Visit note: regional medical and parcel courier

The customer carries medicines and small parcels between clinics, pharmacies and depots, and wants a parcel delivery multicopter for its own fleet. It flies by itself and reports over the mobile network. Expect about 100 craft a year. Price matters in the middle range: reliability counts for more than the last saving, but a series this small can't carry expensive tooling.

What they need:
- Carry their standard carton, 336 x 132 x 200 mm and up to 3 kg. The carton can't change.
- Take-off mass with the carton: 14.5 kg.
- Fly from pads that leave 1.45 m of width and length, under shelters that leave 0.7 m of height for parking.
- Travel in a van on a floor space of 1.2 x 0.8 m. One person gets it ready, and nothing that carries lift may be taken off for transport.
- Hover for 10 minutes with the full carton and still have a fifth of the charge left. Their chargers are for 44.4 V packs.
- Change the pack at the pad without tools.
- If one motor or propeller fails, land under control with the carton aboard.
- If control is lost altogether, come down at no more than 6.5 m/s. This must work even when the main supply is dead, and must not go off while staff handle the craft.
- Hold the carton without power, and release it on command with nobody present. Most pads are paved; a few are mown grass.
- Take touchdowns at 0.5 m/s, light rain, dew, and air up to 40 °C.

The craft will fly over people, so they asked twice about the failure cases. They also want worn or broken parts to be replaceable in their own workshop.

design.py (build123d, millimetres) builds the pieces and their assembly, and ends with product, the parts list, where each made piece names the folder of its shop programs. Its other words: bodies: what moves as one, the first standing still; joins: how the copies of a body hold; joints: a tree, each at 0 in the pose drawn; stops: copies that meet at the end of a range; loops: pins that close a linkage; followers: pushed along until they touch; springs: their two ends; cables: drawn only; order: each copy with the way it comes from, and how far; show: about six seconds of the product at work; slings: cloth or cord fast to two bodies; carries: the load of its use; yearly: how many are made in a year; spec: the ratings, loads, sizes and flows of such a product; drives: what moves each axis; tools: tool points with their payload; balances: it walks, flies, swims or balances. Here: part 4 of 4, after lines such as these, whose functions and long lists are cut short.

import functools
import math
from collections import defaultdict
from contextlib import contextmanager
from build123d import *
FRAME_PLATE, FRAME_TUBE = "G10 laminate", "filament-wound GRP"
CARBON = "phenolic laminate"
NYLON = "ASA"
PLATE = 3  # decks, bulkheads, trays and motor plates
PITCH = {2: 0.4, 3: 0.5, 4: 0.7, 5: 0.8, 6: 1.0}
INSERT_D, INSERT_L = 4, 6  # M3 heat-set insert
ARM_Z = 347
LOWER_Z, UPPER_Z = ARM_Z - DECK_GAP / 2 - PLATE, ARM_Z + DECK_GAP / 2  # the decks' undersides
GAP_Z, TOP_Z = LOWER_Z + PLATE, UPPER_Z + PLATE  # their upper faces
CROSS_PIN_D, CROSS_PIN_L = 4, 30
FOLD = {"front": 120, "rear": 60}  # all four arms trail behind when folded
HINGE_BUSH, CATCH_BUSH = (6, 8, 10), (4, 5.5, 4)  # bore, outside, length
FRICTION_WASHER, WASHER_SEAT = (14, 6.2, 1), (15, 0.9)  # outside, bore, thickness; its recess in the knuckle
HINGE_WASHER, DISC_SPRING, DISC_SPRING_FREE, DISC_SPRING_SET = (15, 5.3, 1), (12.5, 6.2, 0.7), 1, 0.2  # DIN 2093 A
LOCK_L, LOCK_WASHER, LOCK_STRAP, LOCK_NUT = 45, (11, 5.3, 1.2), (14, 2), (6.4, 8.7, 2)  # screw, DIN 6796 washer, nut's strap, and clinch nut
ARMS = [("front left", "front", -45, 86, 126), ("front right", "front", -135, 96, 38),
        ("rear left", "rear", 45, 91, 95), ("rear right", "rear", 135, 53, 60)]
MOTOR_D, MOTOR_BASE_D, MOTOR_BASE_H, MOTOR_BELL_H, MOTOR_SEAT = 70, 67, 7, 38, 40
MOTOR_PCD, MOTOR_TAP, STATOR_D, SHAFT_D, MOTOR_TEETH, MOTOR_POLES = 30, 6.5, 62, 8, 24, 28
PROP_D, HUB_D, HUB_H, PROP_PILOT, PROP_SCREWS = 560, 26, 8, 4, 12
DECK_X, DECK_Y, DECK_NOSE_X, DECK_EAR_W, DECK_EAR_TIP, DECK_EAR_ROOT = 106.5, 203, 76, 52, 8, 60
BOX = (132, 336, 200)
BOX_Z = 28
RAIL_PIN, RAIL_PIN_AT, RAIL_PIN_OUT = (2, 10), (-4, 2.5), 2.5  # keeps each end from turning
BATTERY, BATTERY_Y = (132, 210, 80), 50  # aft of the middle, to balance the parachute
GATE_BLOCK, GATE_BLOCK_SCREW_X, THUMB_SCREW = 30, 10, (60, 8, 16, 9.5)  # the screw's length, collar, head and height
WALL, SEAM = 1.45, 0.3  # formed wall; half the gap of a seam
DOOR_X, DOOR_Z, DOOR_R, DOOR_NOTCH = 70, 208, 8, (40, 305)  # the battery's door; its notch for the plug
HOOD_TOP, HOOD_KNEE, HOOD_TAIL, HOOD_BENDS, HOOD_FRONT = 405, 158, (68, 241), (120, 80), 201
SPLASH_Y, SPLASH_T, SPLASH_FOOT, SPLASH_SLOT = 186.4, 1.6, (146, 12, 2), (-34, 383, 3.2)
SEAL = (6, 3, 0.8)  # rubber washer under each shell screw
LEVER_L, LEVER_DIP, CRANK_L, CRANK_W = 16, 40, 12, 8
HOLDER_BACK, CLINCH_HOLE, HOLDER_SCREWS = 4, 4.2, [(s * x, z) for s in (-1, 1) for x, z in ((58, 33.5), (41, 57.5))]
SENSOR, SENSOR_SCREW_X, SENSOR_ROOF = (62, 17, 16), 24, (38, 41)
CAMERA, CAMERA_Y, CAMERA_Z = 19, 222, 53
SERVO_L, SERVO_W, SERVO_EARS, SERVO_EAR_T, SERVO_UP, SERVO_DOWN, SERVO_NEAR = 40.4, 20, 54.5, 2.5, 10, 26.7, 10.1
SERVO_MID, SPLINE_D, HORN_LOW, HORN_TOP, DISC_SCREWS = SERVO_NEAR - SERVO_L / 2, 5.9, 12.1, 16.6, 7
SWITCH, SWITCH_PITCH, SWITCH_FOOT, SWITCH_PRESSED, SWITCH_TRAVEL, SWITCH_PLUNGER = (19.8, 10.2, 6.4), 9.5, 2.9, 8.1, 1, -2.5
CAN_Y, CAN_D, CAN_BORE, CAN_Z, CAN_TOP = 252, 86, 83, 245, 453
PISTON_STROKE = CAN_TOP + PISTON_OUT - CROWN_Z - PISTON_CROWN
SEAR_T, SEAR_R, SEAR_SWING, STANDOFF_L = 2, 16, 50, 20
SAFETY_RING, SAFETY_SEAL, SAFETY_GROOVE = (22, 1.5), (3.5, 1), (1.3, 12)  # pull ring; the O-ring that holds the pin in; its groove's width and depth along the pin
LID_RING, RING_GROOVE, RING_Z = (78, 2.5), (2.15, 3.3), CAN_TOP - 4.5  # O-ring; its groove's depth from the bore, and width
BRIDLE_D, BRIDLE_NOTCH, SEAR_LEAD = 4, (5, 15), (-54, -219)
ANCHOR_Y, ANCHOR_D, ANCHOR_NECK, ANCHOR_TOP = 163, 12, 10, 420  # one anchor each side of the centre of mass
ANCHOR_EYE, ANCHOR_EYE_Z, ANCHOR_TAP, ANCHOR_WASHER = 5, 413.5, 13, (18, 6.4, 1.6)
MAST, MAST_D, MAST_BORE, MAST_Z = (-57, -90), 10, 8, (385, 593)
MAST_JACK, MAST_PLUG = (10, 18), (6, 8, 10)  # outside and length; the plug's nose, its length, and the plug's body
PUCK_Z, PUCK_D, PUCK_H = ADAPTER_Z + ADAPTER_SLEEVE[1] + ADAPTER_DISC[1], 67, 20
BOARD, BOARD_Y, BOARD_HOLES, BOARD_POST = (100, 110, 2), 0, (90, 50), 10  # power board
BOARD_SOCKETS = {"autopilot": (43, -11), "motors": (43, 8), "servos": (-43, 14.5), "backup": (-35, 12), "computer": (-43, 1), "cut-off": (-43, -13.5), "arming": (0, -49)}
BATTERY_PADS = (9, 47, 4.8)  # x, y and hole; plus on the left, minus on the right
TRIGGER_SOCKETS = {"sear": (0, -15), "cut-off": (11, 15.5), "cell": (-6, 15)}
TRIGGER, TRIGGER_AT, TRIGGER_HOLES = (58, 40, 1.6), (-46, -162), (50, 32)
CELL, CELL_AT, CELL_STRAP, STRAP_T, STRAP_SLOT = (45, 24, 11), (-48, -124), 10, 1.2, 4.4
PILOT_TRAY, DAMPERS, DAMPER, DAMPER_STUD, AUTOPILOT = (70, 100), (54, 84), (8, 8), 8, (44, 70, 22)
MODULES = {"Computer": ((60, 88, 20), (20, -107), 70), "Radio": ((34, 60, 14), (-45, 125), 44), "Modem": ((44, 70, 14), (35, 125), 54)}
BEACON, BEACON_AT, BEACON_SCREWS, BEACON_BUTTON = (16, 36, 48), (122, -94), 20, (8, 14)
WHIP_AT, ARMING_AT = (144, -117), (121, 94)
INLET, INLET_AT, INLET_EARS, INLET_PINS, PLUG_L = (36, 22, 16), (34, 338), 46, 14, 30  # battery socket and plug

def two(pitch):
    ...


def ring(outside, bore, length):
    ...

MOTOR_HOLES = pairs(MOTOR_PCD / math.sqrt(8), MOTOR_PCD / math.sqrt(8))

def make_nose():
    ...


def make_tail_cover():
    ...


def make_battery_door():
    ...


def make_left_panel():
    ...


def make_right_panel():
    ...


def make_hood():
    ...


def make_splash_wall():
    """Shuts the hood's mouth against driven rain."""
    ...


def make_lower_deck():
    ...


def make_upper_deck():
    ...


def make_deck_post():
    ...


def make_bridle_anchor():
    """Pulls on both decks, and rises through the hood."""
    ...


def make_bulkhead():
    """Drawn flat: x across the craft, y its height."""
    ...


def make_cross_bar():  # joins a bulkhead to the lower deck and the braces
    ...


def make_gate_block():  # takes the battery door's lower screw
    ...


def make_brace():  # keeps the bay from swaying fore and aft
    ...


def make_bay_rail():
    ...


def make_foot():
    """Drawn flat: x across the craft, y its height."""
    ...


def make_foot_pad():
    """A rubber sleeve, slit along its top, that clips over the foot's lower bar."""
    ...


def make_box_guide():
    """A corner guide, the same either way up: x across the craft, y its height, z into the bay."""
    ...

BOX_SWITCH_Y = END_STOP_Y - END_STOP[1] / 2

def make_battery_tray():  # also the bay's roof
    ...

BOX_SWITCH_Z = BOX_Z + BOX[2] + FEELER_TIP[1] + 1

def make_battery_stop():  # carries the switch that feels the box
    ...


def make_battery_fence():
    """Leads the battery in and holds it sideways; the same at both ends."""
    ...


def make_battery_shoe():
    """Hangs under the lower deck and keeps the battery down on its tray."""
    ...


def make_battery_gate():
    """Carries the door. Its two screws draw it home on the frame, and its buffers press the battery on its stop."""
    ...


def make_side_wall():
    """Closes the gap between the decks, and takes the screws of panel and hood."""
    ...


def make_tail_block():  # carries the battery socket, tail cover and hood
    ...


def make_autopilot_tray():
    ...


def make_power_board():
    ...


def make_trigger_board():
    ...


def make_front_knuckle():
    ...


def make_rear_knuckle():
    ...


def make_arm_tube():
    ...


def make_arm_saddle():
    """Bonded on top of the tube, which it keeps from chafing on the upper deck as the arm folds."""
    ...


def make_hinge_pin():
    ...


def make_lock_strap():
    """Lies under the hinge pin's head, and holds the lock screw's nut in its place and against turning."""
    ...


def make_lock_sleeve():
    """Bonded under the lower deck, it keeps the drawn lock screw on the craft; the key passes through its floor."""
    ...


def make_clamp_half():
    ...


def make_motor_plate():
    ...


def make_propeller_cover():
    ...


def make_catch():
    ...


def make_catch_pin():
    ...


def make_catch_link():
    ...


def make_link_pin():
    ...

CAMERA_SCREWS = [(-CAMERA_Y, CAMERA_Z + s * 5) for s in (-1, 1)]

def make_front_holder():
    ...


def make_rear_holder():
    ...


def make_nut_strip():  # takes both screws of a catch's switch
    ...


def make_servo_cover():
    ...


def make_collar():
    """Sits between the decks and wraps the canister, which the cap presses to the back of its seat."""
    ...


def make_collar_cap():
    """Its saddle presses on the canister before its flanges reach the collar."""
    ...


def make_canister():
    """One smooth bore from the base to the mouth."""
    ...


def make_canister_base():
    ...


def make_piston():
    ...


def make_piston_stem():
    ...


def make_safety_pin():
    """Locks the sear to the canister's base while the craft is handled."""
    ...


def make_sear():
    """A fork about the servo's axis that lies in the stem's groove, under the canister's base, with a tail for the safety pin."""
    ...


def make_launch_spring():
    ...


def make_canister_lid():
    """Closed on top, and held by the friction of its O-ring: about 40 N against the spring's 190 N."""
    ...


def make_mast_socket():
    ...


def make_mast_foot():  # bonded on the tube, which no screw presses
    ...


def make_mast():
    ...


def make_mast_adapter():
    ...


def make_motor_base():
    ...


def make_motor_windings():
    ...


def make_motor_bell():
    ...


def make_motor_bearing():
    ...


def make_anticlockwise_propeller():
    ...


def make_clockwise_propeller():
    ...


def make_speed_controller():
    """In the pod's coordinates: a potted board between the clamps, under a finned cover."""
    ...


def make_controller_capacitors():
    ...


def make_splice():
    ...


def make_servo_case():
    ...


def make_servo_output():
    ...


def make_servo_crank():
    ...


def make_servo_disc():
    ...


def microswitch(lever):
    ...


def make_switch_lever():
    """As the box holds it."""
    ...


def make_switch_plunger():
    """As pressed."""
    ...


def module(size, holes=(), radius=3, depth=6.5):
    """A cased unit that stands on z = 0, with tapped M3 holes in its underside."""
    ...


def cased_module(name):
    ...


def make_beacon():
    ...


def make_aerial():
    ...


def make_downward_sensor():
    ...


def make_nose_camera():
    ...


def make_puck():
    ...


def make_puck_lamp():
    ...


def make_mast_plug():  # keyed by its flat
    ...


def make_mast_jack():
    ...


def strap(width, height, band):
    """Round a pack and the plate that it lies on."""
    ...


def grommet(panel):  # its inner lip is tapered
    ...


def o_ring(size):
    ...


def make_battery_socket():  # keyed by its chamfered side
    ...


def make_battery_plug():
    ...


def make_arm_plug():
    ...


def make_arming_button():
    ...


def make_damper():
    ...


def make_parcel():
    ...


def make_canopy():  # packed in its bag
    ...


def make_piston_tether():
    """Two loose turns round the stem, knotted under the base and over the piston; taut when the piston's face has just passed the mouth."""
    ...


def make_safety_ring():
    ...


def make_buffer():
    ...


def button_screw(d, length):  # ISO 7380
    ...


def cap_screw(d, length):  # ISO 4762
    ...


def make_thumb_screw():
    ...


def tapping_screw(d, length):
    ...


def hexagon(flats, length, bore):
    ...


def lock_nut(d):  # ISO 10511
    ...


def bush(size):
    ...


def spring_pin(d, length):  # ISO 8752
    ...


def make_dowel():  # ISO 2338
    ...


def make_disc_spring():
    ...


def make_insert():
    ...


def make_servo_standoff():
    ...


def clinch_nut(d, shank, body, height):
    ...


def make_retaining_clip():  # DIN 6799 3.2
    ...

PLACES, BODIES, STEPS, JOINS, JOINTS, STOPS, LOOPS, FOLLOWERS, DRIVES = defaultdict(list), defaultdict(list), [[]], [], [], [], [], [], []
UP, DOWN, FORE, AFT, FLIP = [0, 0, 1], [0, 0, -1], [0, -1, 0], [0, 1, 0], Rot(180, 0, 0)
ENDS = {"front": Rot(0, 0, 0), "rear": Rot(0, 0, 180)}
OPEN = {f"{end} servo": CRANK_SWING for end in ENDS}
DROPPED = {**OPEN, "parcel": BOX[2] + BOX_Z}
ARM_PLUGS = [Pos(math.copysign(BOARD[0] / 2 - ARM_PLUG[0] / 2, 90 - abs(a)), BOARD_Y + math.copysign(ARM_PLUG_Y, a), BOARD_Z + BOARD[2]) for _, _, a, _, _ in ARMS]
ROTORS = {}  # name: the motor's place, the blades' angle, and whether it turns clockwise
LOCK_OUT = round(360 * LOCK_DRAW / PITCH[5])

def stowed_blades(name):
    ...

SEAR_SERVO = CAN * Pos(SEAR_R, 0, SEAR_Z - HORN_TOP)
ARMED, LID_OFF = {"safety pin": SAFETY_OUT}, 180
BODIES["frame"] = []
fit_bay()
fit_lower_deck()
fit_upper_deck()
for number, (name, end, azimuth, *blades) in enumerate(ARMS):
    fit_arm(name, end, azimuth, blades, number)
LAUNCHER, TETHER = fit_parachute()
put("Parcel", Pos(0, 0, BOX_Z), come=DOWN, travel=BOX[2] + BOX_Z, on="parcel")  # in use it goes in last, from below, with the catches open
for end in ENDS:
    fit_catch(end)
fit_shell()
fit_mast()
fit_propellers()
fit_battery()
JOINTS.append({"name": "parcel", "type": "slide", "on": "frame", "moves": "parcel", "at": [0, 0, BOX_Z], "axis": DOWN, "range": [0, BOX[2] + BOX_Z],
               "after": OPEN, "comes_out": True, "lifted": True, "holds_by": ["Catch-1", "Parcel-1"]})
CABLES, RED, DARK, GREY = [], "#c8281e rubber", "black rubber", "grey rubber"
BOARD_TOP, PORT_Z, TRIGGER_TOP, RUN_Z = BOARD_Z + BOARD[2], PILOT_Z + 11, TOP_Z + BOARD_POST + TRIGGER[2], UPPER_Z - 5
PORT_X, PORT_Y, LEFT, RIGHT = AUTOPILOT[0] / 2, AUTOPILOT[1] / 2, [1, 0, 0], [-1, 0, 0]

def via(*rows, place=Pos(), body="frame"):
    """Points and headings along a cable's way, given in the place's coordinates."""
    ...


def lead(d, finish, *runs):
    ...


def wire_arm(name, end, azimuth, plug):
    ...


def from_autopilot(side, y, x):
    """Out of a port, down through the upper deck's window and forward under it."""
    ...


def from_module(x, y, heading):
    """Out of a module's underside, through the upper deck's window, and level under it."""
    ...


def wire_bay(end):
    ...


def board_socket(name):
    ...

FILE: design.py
def trigger_socket(name, heading, pin=0):
    return ((TRIGGER_AT[0] + TRIGGER_SOCKETS[name][0] + pin, TRIGGER_AT[1] + TRIGGER_SOCKETS[name][1], TRIGGER_TOP), heading)


def wire_centre():
    for s, finish in ((1, RED), (-1, DARK)):
        x, z, grip = INLET_AT[0] + s * INLET_PINS / 2, INLET_AT[1], DECK_Y + INLET[1] + PLUG_L - 7
        lead(6, finish, via(((x, BATTERY_Y + BATTERY[1] / 2, 304), AFT), ((x, grip - 20, DOOR_NOTCH[1] + 6), AFT), ((x, grip, z + 1 - INLET[2] / 2), UP)))
        lead(6, finish, via(((x, DECK_Y, z), FORE), ((x, ANCHOR_Y, z), FORE), ((s * BATTERY_PADS[0] + 2, 80, ARM_Z + 6), (-0.15, -1, 0)), ((s * BATTERY_PADS[0], BATTERY_PADS[1], BOARD_TOP), (0, -1, -0.8))))
        cell = (CELL_AT[0] - CELL[0] / 2, CELL_AT[1] - 5 * s, TOP_Z + CELL[2] / 2)
        lead(1.2, finish, via((cell, RIGHT), ((cell[0] - 9 + 2 * s, -134, TOP_Z + 10), (0, -1, 1)), ((-64, -143 + s, TRIGGER_TOP + 8 - s), (1, -0.4, 0)), trigger_socket("cell", DOWN, -s)))
    back = BATTERY_Y + BATTERY[1] / 2
    lead(3, "dark grey fabric", via(((-20, back, 274), AFT), ((-20, back + 45, 274), AFT), ((-35, back + 60, 274), RIGHT), ((-50, back + 45, 274), FORE), ((-50, back, 274), FORE)))  # the pack's pull loop
    lead(3, DARK, via(board_socket("backup"), ((-47, 8, TOP_Z), (-0.3, -0.2, 1)), ((-44, 5, PORT_Z - 8), (0.5, 0, 1)), ((-PORT_X, 4, PORT_Z), LEFT)))
    for name, d in (("autopilot", 3), ("motors", 4), ("servos", 3)):
        x, y = BOARD_SOCKETS[name]
        lead(d, DARK, via(board_socket(name), ((x, y, PORT_Z - 17), UP), ((math.copysign(PORT_X, x), y, PORT_Z), (-x, 0, 0))))
    size, at, _ = MODULES["Computer"]
    lead(3, DARK, via(board_socket("computer"), ((-43, -4, TOP_Z + 4), (0, -0.3, 1)), ((-41, -55, TOP_Z + 14), FORE), ((at[0] - size[0] / 2, -80, TOP_Z + 10), LEFT)))
    lead(2.6, DARK, via(*from_module(26, -90, AFT), ((19, -40, RUN_Z), AFT), ((19, 70, RUN_Z), AFT), ((28, 110, RUN_Z), AFT), ((28, 118, TOP_Z), UP)))  # computer to modem
    for name in ("Computer", "Radio"):
        size, at, _ = MODULES[name]
        s = math.copysign(1, at[1])
        lead(2.6, DARK, via(((math.copysign(12, at[0]), s * PORT_Y, PORT_Z), (0, s, 0)), ((at[0], at[1] - s * size[1] / 2, TOP_Z + size[2] - 4), (0, s, 0))))
    lead(2, DARK, via(board_socket("cut-off"), ((-43, -20, TOP_Z + 2), (0, -0.6, 1)), ((-37, -66, TOP_Z + 19), FORE), ((-35, -137, TRIGGER_TOP + 10), FORE), trigger_socket("cut-off", DOWN)))
    lead(2, DARK, via(board_socket("arming"), ((12, -44, UPPER_Z - 3), (1, 0.6, 0)), ((78, 56, UPPER_Z - 2), (1, 1, 0)), ((ARMING_AT[0] - 10, ARMING_AT[1] - 8, UPPER_Z - 3), (1, 0.8, 0)), ((*ARMING_AT, LOWER_Z + 16), DOWN)))
    lead(2, DARK, via(*from_autopilot(1, 18, 82), ((BEACON_AT[0] - 14, BEACON_AT[1] + 12, ARM_Z + 8), (1, -0.8, -0.4)), ((*BEACON_AT, GAP_Z + 2), DOWN), ((*BEACON_AT, LOWER_Z), DOWN)))
    lead(1.6, DARK, via(((BEACON_AT[0] + BEACON[0] / 2, BEACON_AT[1] - 8, LOWER_Z - 4), (1, -1, 0)), ((*WHIP_AT, LOWER_Z - 14), DOWN), ((WHIP_AT[0] - 5, WHIP_AT[1], LOWER_Z - 40), (-0.2, 0, -1))))  # the beacon's aerial
    lead(2, DARK, via(*from_autopilot(-1, 18, 80), ((-70, -118, RUN_Z), (0.6, -1, 0)), ((-30, -135, GAP_Z), (0.5, 0.2, -1)), ((0, BOX_SWITCH_Y - SWITCH[2] / 2, BOX_SWITCH_Z + SWITCH_FOOT), DOWN)))
    lead(2.6, DARK, via(trigger_socket("sear", UP), ((SPLASH_SLOT[0], -SPLASH_Y, SPLASH_SLOT[1] + 5), FORE), ((SPLASH_SLOT[0], -SPLASH_Y - 3, SPLASH_SLOT[1] + 5), FORE),
                           ((-45, -208, TRIGGER_TOP + 3), (-0.5, -0.7, -0.8)), ((*SEAR_LEAD, UPPER_Z), DOWN), ((*SEAR_LEAD, CAN_Z), DOWN)),
         via(((-10, 26, 5 - SERVO_DOWN), LEFT), ((SERVO_NEAR + 14, 12, 5 - SERVO_DOWN), FORE), ((SERVO_NEAR, 0, 5 - SERVO_DOWN), RIGHT), place=SEAR_SERVO))
    slot = MAST_Z[1] + 6
    lead(2.6, DARK, via(((-PORT_X, -32, PORT_Z), RIGHT), ((-52, -37, TOP_Z + 1), (-0.3, -0.3, -1)), ((MAST[0], MAST[1] + 12, UPPER_Z - 12), FORE),
                           ((*MAST, UPPER_Z), UP), ((*MAST, MAST_Z[0] - MAST_JACK[1]), UP)))
    lead(2.6, DARK, via(((0, 0, MAST_Z[0] + MAST_PLUG[2]), UP), ((0, 0, slot - 9), UP), ((9, 0, slot), LEFT), ((22, 0, slot + 10), UP), ((19, 0, PUCK_Z + 5.2), (-0.6, 0, 0.8)), place=Pos(*MAST)))


def rig_bridle():
    """Two equal legs, taped to the hood until the canopy tears them free, hang the craft level; each ends in a soft shackle."""
    cord, lying, fork, notch = "dark grey fabric", HOOD_TOP + BRIDLE_D / 2 + 0.5, ((0, -186, HOOD_TOP + 5), AFT), CAN_TOP - BRIDLE_NOTCH[1] + BRIDLE_NOTCH[0] / 2
    lead(BRIDLE_D, cord, via(((0, CAN_BORE / 2 - 0.8 - CAN_Y, notch), AFT), ((0, CAN_D / 2 - CAN_Y, notch), AFT), ((0, -197, HOOD_TOP + 20), (0, 0.1, -1)), fork))
    lead(BRIDLE_D, cord, via(fork, ((15, -158, lying), AFT), ((22, ANCHOR_Y - 17, lying), AFT), ((ANCHOR_NECK / 2, ANCHOR_Y, ANCHOR_EYE_Z), RIGHT), ((0, ANCHOR_Y, ANCHOR_EYE_Z), RIGHT)))
    lead(BRIDLE_D, cord, via(fork, ((-14, -158, lying), AFT), ((-14, -38, lying), AFT), ((-27, -25, lying), RIGHT), ((-40, -38, lying), FORE), ((-40, -134, lying), FORE),
                             ((-14, -ANCHOR_Y, ANCHOR_EYE_Z), LEFT), ((0, -ANCHOR_Y, ANCHOR_EYE_Z), LEFT)))


for (name, end, azimuth, _, _), plug in zip(ARMS, ARM_PLUGS):
    wire_arm(name, end, azimuth, plug)
for end in ENDS:
    wire_bay(end)
wire_centre()
rig_bridle()


# ---------------------------------------------------------------- Pieces

def made(material, finish, *names):
    return {name: {"folder": name.lower().replace(" ", "_"), "material": material, "finish": finish} for name in names}


def bought(name, finish, material, grams, *threads, **more):
    return {"bought": name, "finish": finish, "material": material, "grams": grams, **({"threads": list(threads)} if threads else {}), **more}


def thread(d, start, end, male=False):
    return {"male": male, "d": d, "pitch": PITCH[d], "from": list(start), "to": list(end)}


def tapped(holes, d=3, z=(0, 6.5)):
    return [thread(d, (x, y, z[0]), (x, y, z[1])) for x, y in holes]


WEAVE, BLACK, WHITE, ANODISED = "#232427 plastic", "black plastic", "white plastic", "black anodised"
MOTOR, ESC = "brushless outrunner motor 6215, 170 KV, 900 W", "brushless speed controller 60 A, 12S, potted and sealed to IP67"
SERVO, PUCK_NAME = "digital servo 7.4 V (6 to 8.4 V), standard size, metal gears, 180 deg, 2 N m", "satellite receiver and compass puck 5 V, with status lamps"
SEAR_SERVO_NAME = "digital servo 7.4 V, standard size, steel gears, 180 deg, 3.2 N m"
MICROSWITCH, LEVER_SWITCH = "sealed subminiature microswitch, 20 mm, IP67, with leads", "sealed subminiature lever microswitch, 20 mm, long lever 36 mm, IP67, with leads"
SENSOR_HOLES = [(s * SENSOR_SCREW_X, 0) for s in (-1, 1)]
PIECES = {
    **made("ASA", WHITE, "Nose", "Tail cover", "Battery door", "Left panel", "Right panel", "Hood"),
    **made(FRAME_PLATE, WEAVE, "Lower deck", "Upper deck", "Bulkhead"),
    **made(FRAME_TUBE, WEAVE, "Arm tube"),
    **made(CARBON, WEAVE, "Battery tray", "Autopilot tray", "Motor plate", "Brace", "Mast"),
    **made(CARBON, "#45464a plastic", "Canister"),
    **made(CARBON, "#66645f plastic", "Foot"),
    **made("aluminium 6061-T6", "#66645f anodised", "Bay rail"),
    **made("aluminium 7075-T6", "aluminium", "Front knuckle", "Rear knuckle", "Catch link", "Piston stem", "Bridle anchor"),
    **made("aluminium 6061-T6", ANODISED, "Clamp half", "Deck post", "Cross bar", "Gate block", "Lock strap", "Propeller cover", "Mast socket", "Mast foot"),
    **made("stainless steel 303", "stainless steel", "Hinge pin", "Catch pin", "Link pin", "Safety pin"),
    **made("stainless steel 304", "stainless steel", "Sear", "Nut strip"),
    **made("spring steel", "steel", "Launch spring"),
    **made("acetal (POM)", WHITE, "Box guide", "Piston"),
    **made("acetal (POM)", BLACK, "Canister base"),
    **made(NYLON, BLACK, "Collar", "Collar cap", "Tail block", "Side wall", "Battery stop", "Front holder", "Rear holder", "Catch", "Servo cover"),
    **made(NYLON, BLACK, "Battery gate", "Battery fence", "Battery shoe", "Lock sleeve"),
    **made(NYLON, "#d8321e plastic", "Canister lid"),
    **made(NYLON, WHITE, "Mast adapter", "Splash wall"),
    **made(NYLON, "#66645f plastic", "Arm saddle"),
    **made("rubber EPDM", "black rubber", "Foot pad"),
    **made("FR4", "green plastic", "Power board", "Trigger board"),
    "Motor base": bought(MOTOR, ANODISED, "aluminium", 45, *tapped(MOTOR_HOLES, 4, (0, MOTOR_TAP))),
    "Motor windings": bought(MOTOR, "copper", "copper", 110),
    "Motor bearing": bought(MOTOR, "steel", "steel", 7),
    "Motor bell": bought(MOTOR, ANODISED, "aluminium", 81, *tapped([(s * PROP_SCREWS / 2, 0) for s in (-1, 1)], 3, (MOTOR_SEAT, MOTOR_SEAT - 7.5))),
    "Clockwise propeller": bought("carbon propeller 22 x 6.6, clockwise", WEAVE, "carbon fibre", 45),
    "Anticlockwise propeller": bought("carbon propeller 22 x 6.6, anticlockwise", WEAVE, "carbon fibre", 45),
    "Speed controller": bought(ESC, ANODISED, "aluminium", 64),
    "Controller capacitors": bought(ESC, "aluminium", "aluminium", 6),
    "Splice": bought("potted crimp terminal splice, 12 AWG to 2 x 14 AWG", "black rubber", "copper", 8),
    "Servo": bought(SERVO, BLACK, "pa6, glass-filled", 58.8),
    "Servo output": bought(SERVO, "brass", "brass", 1.2),
    "Sear servo": bought(SEAR_SERVO_NAME, BLACK, "pa6, glass-filled", 63.8),
    "Sear servo output": bought(SEAR_SERVO_NAME, "brass", "brass", 1.2),
    "Servo crank": bought("servo arm 25T, 12 mm, M3", ANODISED, "aluminium", 2, *tapped([(0, CRANK_L)], 3, (HORN_TOP, HORN_LOW))),
    "Servo disc": bought("servo disc 25T, 20 mm, M3", ANODISED, "aluminium", 3, *tapped(two(2 * DISC_SCREWS), 3, (HORN_TOP, HORN_LOW))),
    "Servo standoff": bought("brass pillar M3 x 20, male and female", "brass", "brass", 4.45,
                             thread(3, (0, 0, 0), (0, 0, -6), True), thread(3, (0, 0, STANDOFF_L), (0, 0, STANDOFF_L - 7))),
    "Box switch": bought(LEVER_SWITCH, BLACK, "pbt", 2.9),
    "Switch lever": bought(LEVER_SWITCH, "stainless steel", "stainless steel", 0.5),
    "Catch switch": bought(MICROSWITCH, BLACK, "pbt", 2.9),
    "Switch plunger": bought(MICROSWITCH, "red plastic", "pbt", 0.1),
    "Range sensor": bought("laser range sensor 5 V, 40 m", BLACK, "abs", 22, *tapped(SENSOR_HOLES)),
    "Landing camera": bought("stereo landing camera 5 V", BLACK, "abs", 24, *tapped(SENSOR_HOLES)),
    "Nose camera": bought("pilot's camera 19 mm, 5 V", BLACK, "abs", 9, *[thread(2, (CAMERA / 2, 0, z - CAMERA_Z), (CAMERA / 2 - 5, 0, z - CAMERA_Z)) for _, z in CAMERA_SCREWS]),
    "Autopilot": bought("flight controller board 5 V, cased, with three inertial units, barometer and keyed ports", "dark grey plastic", "abs", 75),
    "Computer": bought("companion computer 5 V 10 W, cased", ANODISED, "aluminium", 110, *tapped(two(MODULES["Computer"][2]))),
    "Radio": bought("telemetry radio 900 MHz, 5 V", BLACK, "abs", 30, *tapped(two(MODULES["Radio"][2]))),
    "Modem": bought("cellular modem 5 V", BLACK, "abs", 40, *tapped(two(MODULES["Modem"][2]))),
    "Beacon": bought("identification beacon 5 V", BLACK, "abs", 32, *tapped(two(BEACON_SCREWS))),
    "Antenna puck": bought(PUCK_NAME, BLACK, "abs", 48),
    "Puck lamp": bought(PUCK_NAME, "#58e08a plastic", "pc", 0.3),
    "Battery": bought("lithium polymer battery pack 12S, 44.4 V, 16 Ah, with 200 A fuse, protection, thermistor and pull loop", "dark grey plastic", "lithium polymer", 4300),
    "Cell strap": bought("hook and loop strap 10 mm", BLACK, "fabric", 1, flexible=True),
    "Grommet": bought("EPDM cable grommet, bore 10, for a 14 mm hole in 3 mm plate", "black rubber", "rubber", 0.9),
    "Hood grommet": bought("EPDM cable grommet, bore 10, for a 14 mm hole in 1.5 mm sheet", "black rubber", "rubber", 0.8),
    "Aerial": bought("screw-mount dipole antenna, 700 to 2700 MHz, with lead", BLACK, "abs", 9, *tapped([(0, 0)])),
    "Mast plug": bought("keyed push-in circular connector 8 mm, 8 ways, plug", BLACK, "pbt", 1.5),
    "Mast jack": bought("keyed push-in circular connector 8 mm, 8 ways, socket with lead", BLACK, "pbt", 2.5),
    "Battery socket": bought("anti-spark battery connector 200 A, socket", "yellow plastic", "pa6", 30),
    "Battery plug": bought("anti-spark battery connector 200 A, plug", "yellow plastic", "pa6", 30),
    "Arm plug": bought("XT60 power connector with three signal pins, 60 A, mated pair", "yellow plastic", "pa6", 14),
    "Arming button": bought("sealed push button 8 mm, 24 V 1 A, latching", BLACK, "brass", 5, {**thread(6, (0, 0, 0), (0, 0, -11), True), "d": 8, "pitch": 0.75}),
    "Trigger cell": bought("lithium polymer battery pack 2S, 7.4 V, 350 mAh, 25 C, with protection, balancer and thermistor", "aluminium", "lithium polymer", 22),
    "Sealing washer": bought("EPDM sealing washer 3 x 6 x 0.8", "white rubber", "rubber EPDM", 0.03),
    "Damper": bought("rubber buffer mount 8 x 8 M3, two studs 8 mm", "black rubber", "rubber", 2,
                     thread(3, (0, 0, 0), (0, 0, -DAMPER_STUD), True), thread(3, (0, 0, DAMPER[1]), (0, 0, DAMPER[1] + DAMPER_STUD), True)),
    "Board post": bought("hexagon standoff M3 x 10, female-female, aluminium", "aluminium", "aluminium", 0.5, thread(3, (0, 0, 0), (0, 0, BOARD_POST))),
    "Wide washer M6": bought("plain washer, large series, ISO 7093 M6", "zinc steel", "steel", 2.8),
    "Wide washer M5": bought("plain washer, large series, ISO 7093 M5", "zinc steel", "steel", 1.2),
    "Disc spring": bought("disc spring DIN 2093 A, 12.5 x 6.2 x 0.7, 660 N", "blackened steel", "spring steel", 0.5, flexible=True),
    "Lock washer": bought("conical spring washer DIN 6796 M5", "blackened steel", "spring steel", 0.7),
    "Friction washer": bought("vulcanised fibre friction washer 6.2 x 14 x 1", "dark grey plastic", "phenolic laminate", 0.16),
    "Thumb screw": bought("knurled thumb screw M4 x 60, with collar, head 16 x 9.5", "stainless steel", "stainless steel", 13.5, thread(4, (0, 0, 0), (0, 0, -THUMB_SCREW[0]), True)),
    "Safety ring": bought("split ring 22 x 1.5, stainless", "stainless steel", "stainless steel", 0.9),
    "Piston tether": bought("braided nylon cord 3 mm, 1.8 kN", "white fabric", "fabric", 1.5, flexible=True),
    "Canopy": bought("pressure-packed ripstop parachute 8.5 m2, with lines, in its deployment bag", "orange fabric", "fabric", 350),  # lowers the loaded craft's 16.9 kg at 5.6 m/s
    "Parcel": bought("parcel, cardboard box of 3 kg", "#9a7550 cardboard", "card", 3000, prop=True),
    "Hinge bush": bought("wrapped composite bush 6 x 8 x 10", "bronze", "steel", 1.65),
    "Catch bush": bought("wrapped composite bush 4 x 5.5 x 4", "bronze", "steel", 0.34),
    "Spring pin 4x30": bought("slotted spring pin ISO 8752 4 x 30, heavy duty, 11.24 kN", "blackened steel", "spring steel", 1.77),
    "Spring pin 3x10": bought("slotted spring pin ISO 8752 3 x 10, heavy duty, 6.32 kN", "blackened steel", "spring steel", 0.33),
    "Spring pin 2x10": bought("slotted spring pin ISO 8752 2 x 10, heavy duty, 2.82 kN", "blackened steel", "spring steel", 0.15),
    **{f"Button screw M3x{length}": {"bought": f"ISO7380 M3x{length}"} for length in (6, 8, 10, 12, 16, 25)},
    "White screw": {"bought": "ISO7380 M3x10", "finish": "white paint"},
    **{name: {"bought": standard} for name, standard in {
        "Button screw M4x8": "ISO7380 M4x8", "Lock screw": f"ISO7380 M5x{LOCK_L}", "Cap screw M2x10": "ISO4762 M2x10", "Cap screw M2x14": "ISO4762 M2x14",
        "Cap screw M3x55": "ISO4762 M3x55", "Dowel": "ISO2338 4x8", "Buffer": "FOOT 10x3", "Clinch nut M5": "CLINCH M5",
        "Tapping screw 2.2x13": "TAPPING 2.2x13", "Tapping screw 2.9x9.5": "TAPPING 2.9x9.5",
        "Tapping screw 2.9x13": "TAPPING 2.9x13", "Panel nut": "ISO4035 M8x0.75", "Clinch nut M3": "CLINCH M3",
        "Lock nut M3": "ISO10511 M3", "Lock nut M5": "ISO7040 M5", "Washer M5": "ISO7089 M5", "Button screw M6x16": "ISO7380 M6x16",
        "Lid ring": f"ORING {LID_RING[0]}x{LID_RING[1]}", "Safety pin seal": f"ORING {SAFETY_SEAL[0]}x{SAFETY_SEAL[1]}",
        "Insert M3": f"INSERT M3x{INSERT_L}", "Retaining clip": "DIN6799 3.2"}.items()},
}


def copies(name, piece):
    return [place * piece for place in PLACES[name]]


def spin(turns):
    return {rotor: 360 * turns * (-1 if clockwise else 1) for rotor, (_, _, clockwise) in ROTORS.items()}


if __name__ == "__main__":
    assembly = Compound(children=[
        *copies("Nose", make_nose()),  # Nose
        *copies("Tail cover", make_tail_cover()),  # Tail cover
        *copies("Left panel", make_left_panel()),  # Left panel
        *copies("Right panel", make_right_panel()),  # Right panel
        *copies("Hood", make_hood()),  # Hood
        *copies("Lower deck", make_lower_deck()),  # Lower deck
        *copies("Upper deck", make_upper_deck()),  # Upper deck
        *copies("Bulkhead", make_bulkhead()),  # Bulkhead
        *copies("Battery tray", make_battery_tray()),  # Battery tray
        *copies("Autopilot tray", make_autopilot_tray()),  # Autopilot tray
        *copies("Motor plate", make_motor_plate()),  # Motor plate
        *copies("Arm tube", make_arm_tube()),  # Arm tube
        *copies("Mast", make_mast()),  # Mast
        *copies("Canister", make_canister()),  # Canister
        *copies("Foot", make_foot()),  # Foot
        *copies("Bay rail", make_bay_rail()),  # Bay rail
        *copies("Front knuckle", make_front_knuckle()),  # Front knuckle
        *copies("Rear knuckle", make_rear_knuckle()),  # Rear knuckle
        *copies("Clamp half", make_clamp_half()),  # Clamp half
        *copies("Catch link", make_catch_link()),  # Catch link
        *copies("Deck post", make_deck_post()),  # Deck post
        *copies("Cross bar", make_cross_bar()),  # Cross bar
        *copies("Propeller cover", make_propeller_cover()),  # Propeller cover
        *copies("Mast socket", make_mast_socket()),  # Mast socket
        *copies("Piston stem", make_piston_stem()),  # Piston stem
        *copies("Hinge pin", make_hinge_pin()),  # Hinge pin
        *copies("Catch pin", make_catch_pin()),  # Catch pin
        *copies("Link pin", make_link_pin()),  # Link pin
        *copies("Sear", make_sear()),  # Sear
        *copies("Nut strip", make_nut_strip()),  # Nut strip
        *copies("Launch spring", make_launch_spring()),  # Launch spring
        *copies("Box guide", make_box_guide()),  # Box guide
        *copies("Piston", make_piston()),  # Piston
        *copies("Canister base", make_canister_base()),  # Canister base
        *copies("Bridle anchor", make_bridle_anchor()),  # Bridle anchor
        *copies("Brace", make_brace()),  # Brace
        *copies("Gate block", make_gate_block()),  # Gate block
        *copies("Lock strap", make_lock_strap()),  # Lock strap
        *copies("Lock sleeve", make_lock_sleeve()),  # Lock sleeve
        *copies("Mast foot", make_mast_foot()),  # Mast foot
        *copies("Battery door", make_battery_door()),  # Battery door
        *copies("Battery gate", make_battery_gate()),  # Battery gate
        *copies("Battery fence", make_battery_fence()),  # Battery fence
        *copies("Battery shoe", make_battery_shoe()),  # Battery shoe
        *copies("Splash wall", make_splash_wall()),  # Splash wall
        *copies("Collar", make_collar()),  # Collar
        *copies("Collar cap", make_collar_cap()),  # Collar cap
        *copies("Tail block", make_tail_block()),  # Tail block
        *copies("Side wall", make_side_wall()),  # Side wall
        *copies("Battery stop", make_battery_stop()),  # Battery stop
        *copies("Front holder", make_front_holder()),  # Front holder
        *copies("Rear holder", make_rear_holder()),  # Rear holder
        *copies("Catch", make_catch()),  # Catch
        *copies("Servo cover", make_servo_cover()),  # Servo cover
        *copies("Canister lid", make_canister_lid()),  # Canister lid
        *copies("Mast adapter", make_mast_adapter()),  # Mast adapter
        *copies("Foot pad", make_foot_pad()),  # Foot pad
        *copies("Arm saddle", make_arm_saddle()),  # Arm saddle
        *copies("Power board", make_power_board()),  # Power board
        *copies("Trigger board", make_trigger_board()),  # Trigger board
        *copies("Motor base", make_motor_base()),  # Motor base
        *copies("Motor windings", make_motor_windings()),  # Motor windings
        *copies("Motor bearing", make_motor_bearing()),  # Motor bearing
        *copies("Motor bell", make_motor_bell()),  # Motor bell
        *copies("Clockwise propeller", make_clockwise_propeller()),  # Clockwise propeller
        *copies("Anticlockwise propeller", make_anticlockwise_propeller()),  # Anticlockwise propeller
        *copies("Speed controller", make_speed_controller()),  # Speed controller
        *copies("Controller capacitors", make_controller_capacitors()),  # Controller capacitors
        *copies("Splice", make_splice()),  # Splice
        *copies("Servo", make_servo_case()),  # Servo
        *copies("Servo output", make_servo_output()),  # Servo output
        *copies("Sear servo", make_servo_case()),  # Sear servo
        *copies("Sear servo output", make_servo_output()),  # Sear servo output
        *copies("Servo crank", make_servo_crank()),  # Servo crank
        *copies("Servo disc", make_servo_disc()),  # Servo disc
        *copies("Servo standoff", make_servo_standoff()),  # Servo standoff
        *copies("Box switch", microswitch(lever=True)),  # Box switch
        *copies("Switch lever", make_switch_lever()),  # Switch lever
        *copies("Catch switch", microswitch(lever=False)),  # Catch switch
        *copies("Switch plunger", make_switch_plunger()),  # Switch plunger
        *copies("Range sensor", make_downward_sensor()),  # Range sensor
        *copies("Landing camera", make_downward_sensor()),  # Landing camera
        *copies("Nose camera", make_nose_camera()),  # Nose camera
        *copies("Autopilot", module(AUTOPILOT)),  # Autopilot
        *copies("Computer", cased_module("Computer")),  # Computer
        *copies("Radio", cased_module("Radio")),  # Radio
        *copies("Modem", cased_module("Modem")),  # Modem
        *copies("Beacon", make_beacon()),  # Beacon
        *copies("Aerial", make_aerial()),  # Aerial
        *copies("Mast plug", make_mast_plug()),  # Mast plug
        *copies("Mast jack", make_mast_jack()),  # Mast jack
        *copies("Antenna puck", make_puck()),  # Antenna puck
        *copies("Puck lamp", make_puck_lamp()),  # Puck lamp
        *copies("Battery", module(BATTERY, radius=4)),  # Battery
        *copies("Thumb screw", make_thumb_screw()),  # Thumb screw
        *copies("Buffer", make_buffer()),  # Buffer
        *copies("Cell strap", strap(CELL[1], CELL[2], CELL_STRAP)),  # Cell strap
        *copies("Grommet", grommet(PLATE)),  # Grommet
        *copies("Hood grommet", grommet(WALL)),  # Hood grommet
        *copies("Lid ring", o_ring(LID_RING)),  # Lid ring
        *copies("Safety pin seal", o_ring(SAFETY_SEAL)),  # Safety pin seal
        *copies("Battery socket", make_battery_socket()),  # Battery socket
        *copies("Battery plug", make_battery_plug()),  # Battery plug
        *copies("Arm plug", make_arm_plug()),  # Arm plug
        *copies("Trigger cell", module(CELL, radius=2)),  # Trigger cell
        *copies("Damper", make_damper()),  # Damper
        *copies("Board post", hexagon(5.5, BOARD_POST, 3)),  # Board post
        *copies("Piston tether", make_piston_tether()),  # Piston tether
        *copies("Safety pin", make_safety_pin()),  # Safety pin
        *copies("Safety ring", make_safety_ring()),  # Safety ring
        *copies("Friction washer", ring(*FRICTION_WASHER)),  # Friction washer
        *copies("Disc spring", make_disc_spring()),  # Disc spring

        *copies("Lock washer", ring(*LOCK_WASHER)),  # Lock washer
        *copies("Canopy", make_canopy()),  # Canopy
        *copies("Parcel", make_parcel()),  # Parcel
        *copies("Hinge bush", bush(HINGE_BUSH)),  # Hinge bush
        *copies("Catch bush", bush(CATCH_BUSH)),  # Catch bush
        *copies("Spring pin 4x30", spring_pin(CROSS_PIN_D, CROSS_PIN_L)),  # Spring pin 4x30
        *copies("Spring pin 3x10", spring_pin(3, 10)),  # Spring pin 3x10
        *copies("Button screw M3x6", button_screw(3, 6)),  # Button screw M3x6
        *copies("Button screw M3x8", button_screw(3, 8)),  # Button screw M3x8
        *copies("White screw", button_screw(3, 10)),  # White screw
        *copies("Button screw M3x10", button_screw(3, 10)),  # Button screw M3x10
        *copies("Button screw M3x12", button_screw(3, 12)),  # Button screw M3x12
        *copies("Button screw M3x16", button_screw(3, 16)),  # Button screw M3x16
        *copies("Button screw M3x25", button_screw(3, 25)),  # Button screw M3x25
        *copies("Button screw M4x8", button_screw(4, 8)),  # Button screw M4x8
        *copies("Lock screw", button_screw(5, LOCK_L)),  # Lock screw
        *copies("Cap screw M2x10", cap_screw(2, 10)),  # Cap screw M2x10
        *copies("Button screw M6x16", button_screw(6, 16)),  # Button screw M6x16
        *copies("Cap screw M2x14", cap_screw(2, 14)),  # Cap screw M2x14
        *copies("Cap screw M3x55", cap_screw(3, 55)),  # Cap screw M3x55
        *copies("Spring pin 2x10", spring_pin(*RAIL_PIN)),  # Spring pin 2x10
        *copies("Dowel", make_dowel()),  # Dowel
        *copies("Tapping screw 2.2x13", tapping_screw(2.2, 13)),  # Tapping screw 2.2x13
        *copies("Tapping screw 2.9x9.5", tapping_screw(2.9, 9.5)),  # Tapping screw 2.9x9.5
        *copies("Tapping screw 2.9x13", tapping_screw(2.9, 13)),  # Tapping screw 2.9x13
        *copies("Panel nut", hexagon(13, 4, 8)),  # Panel nut
        *copies("Clinch nut M3", clinch_nut(3, CLINCH_HOLE, 6.3, 1.5)),  # Clinch nut M3
        *copies("Clinch nut M5", clinch_nut(5, *LOCK_NUT)),  # Clinch nut M5
        *copies("Lock nut M3", lock_nut(3)),  # Lock nut M3
        *copies("Lock nut M5", lock_nut(5)),  # Lock nut M5
        *copies("Sealing washer", ring(*SEAL)),  # Sealing washer
        *copies("Washer M5", ring(10, 5.3, 1)),  # Washer M5
        *copies("Wide washer M5", ring(*HINGE_WASHER)),  # Wide washer M5
        *copies("Wide washer M6", ring(*ANCHOR_WASHER)),  # Wide washer M6
        *copies("Insert M3", make_insert()),  # Insert M3
        *copies("Retaining clip", make_retaining_clip()),  # Retaining clip
        *copies("Arming button", make_arming_button()),  # Arming button
    ])

product = {
    "name": "Coaxial parcel delivery multicopter",
    "yearly": 100,
    "balances": True,
    "pieces": PIECES,
    "bodies": dict(BODIES),
    "joins": JOINS,
    "joints": JOINTS,
    "stops": STOPS,
    "loops": LOOPS,
    "followers": FOLLOWERS,
    "springs": [LAUNCHER],
    "slings": [TETHER],
    "drives": DRIVES,
    "carries": [{"on": ["Catch-1", "Catch-2"], "newtons": 90}],  # three times the parcel's weight
    "tools": [{"on": "Battery tray-1", "at": [0, 0, BOX_Z + BOX[2] / 2], "payload_kg": 3}],
    # Rails: the battery gives 44.4 V, 63 A in hover with the parcel and 185 A at most, through its 200 A plug, which is the main switch, and two 8 AWG leads to the power board.
    # From the board's shunts, each arm's plug and 12 AWG pair carry 44.4 V, 46 A at most, to a splice and two 60 A speed controllers; three phase leads go on to each motor.
    # The board's three converters, each behind its own 2 A fuse, run down to 18 V. One gives 5 V 3 A to the autopilot, and through its current-limited ports to puck, radio, beacon and range sensor (2 A together).
    # One gives 5 V 5 A to the computer, and through its current-limited ports to the modem and both cameras (4.2 A together); it is also the second supply of the autopilot and of the motor signals' gate.
    # One gives 8.3 V 4 A to the autopilot's servo rail, and 0.06 A to charge the trigger board's pack.
    # The autopilot's eight motor signals pass the board's gate and run in each arm's grey lead; the arming button and the trigger board's cut-off lead each shut that gate.
    # Both catch servos take one command, so that they open together; they and the three bay switches have a lead each to the autopilot. The computer sends the cameras' pictures out by the modem.
    # The trigger board is always live from its own 7.4 V pack, and drives the sear's servo with 2.5 A at most. Its lead brings command, button, charge and the motors' state, and returns cut-off and "ready", without which the autopilot doesn't arm.
    # It is armed only by a climb of 5 m that begins with the motors running, and disarms when they have been reported stopped for 10 s at a steady height. On the ground the arming button stops the motors; in flight the board bridges it, so that a chafed lead or a bouncing contact can't.
    "cables": CABLES,
    "order": STEPS[0],
    "show": [{"move": ARMED, "seconds": 0.3},
             {"move": spin(2), "seconds": 1, "steady": True},
             {"move": {**spin(3), **OPEN}, "seconds": 0.6, "steady": True},
             {"move": {**spin(4), **DROPPED}, "seconds": 0.8, "steady": True},
             {"move": {**{rotor: turns + stowed_blades(rotor.rsplit(" ", 2)[0])[rotor] for rotor, turns in spin(5).items()}, **{f"{name} lock": LOCK_OUT for name, *_ in ARMS}}, "seconds": 0.9},
             {"move": {f"rear {side} fold": FOLD["rear"] for side in ("left", "right")}, "seconds": 0.8},
             {"move": {f"front {side} fold": FOLD["front"] for side in ("left", "right")}, "seconds": 1.2},
             {"move": {"sear": SEAR_SWING}, "seconds": 0.3},
             {"move": {"piston": PISTON_STROKE, "lid": LID_OFF}, "seconds": 0.6}],
    "spec": {"grams": 14500, "volts": 44.4,
             "loads": [{"on": "Motor plate-1", "newtons": 75, "way": UP},  # one pod's full thrust
                       {"on": "Catch-1", "newtons": 120, "way": DOWN},  # half of the parcel in a landing at 0.5 m/s
                       {"on": "Battery gate-1", "newtons": 210, "way": AFT},  # the battery at 5 g
                       {"on": "Bridle anchor-1", "newtons": 700, "way": [0, 0.45, 0.89]},  # the canopy's opening shock, all on one leg
                       {"on": "Bridle anchor-2", "newtons": 700, "way": [0, -0.45, 0.89]}]},
}
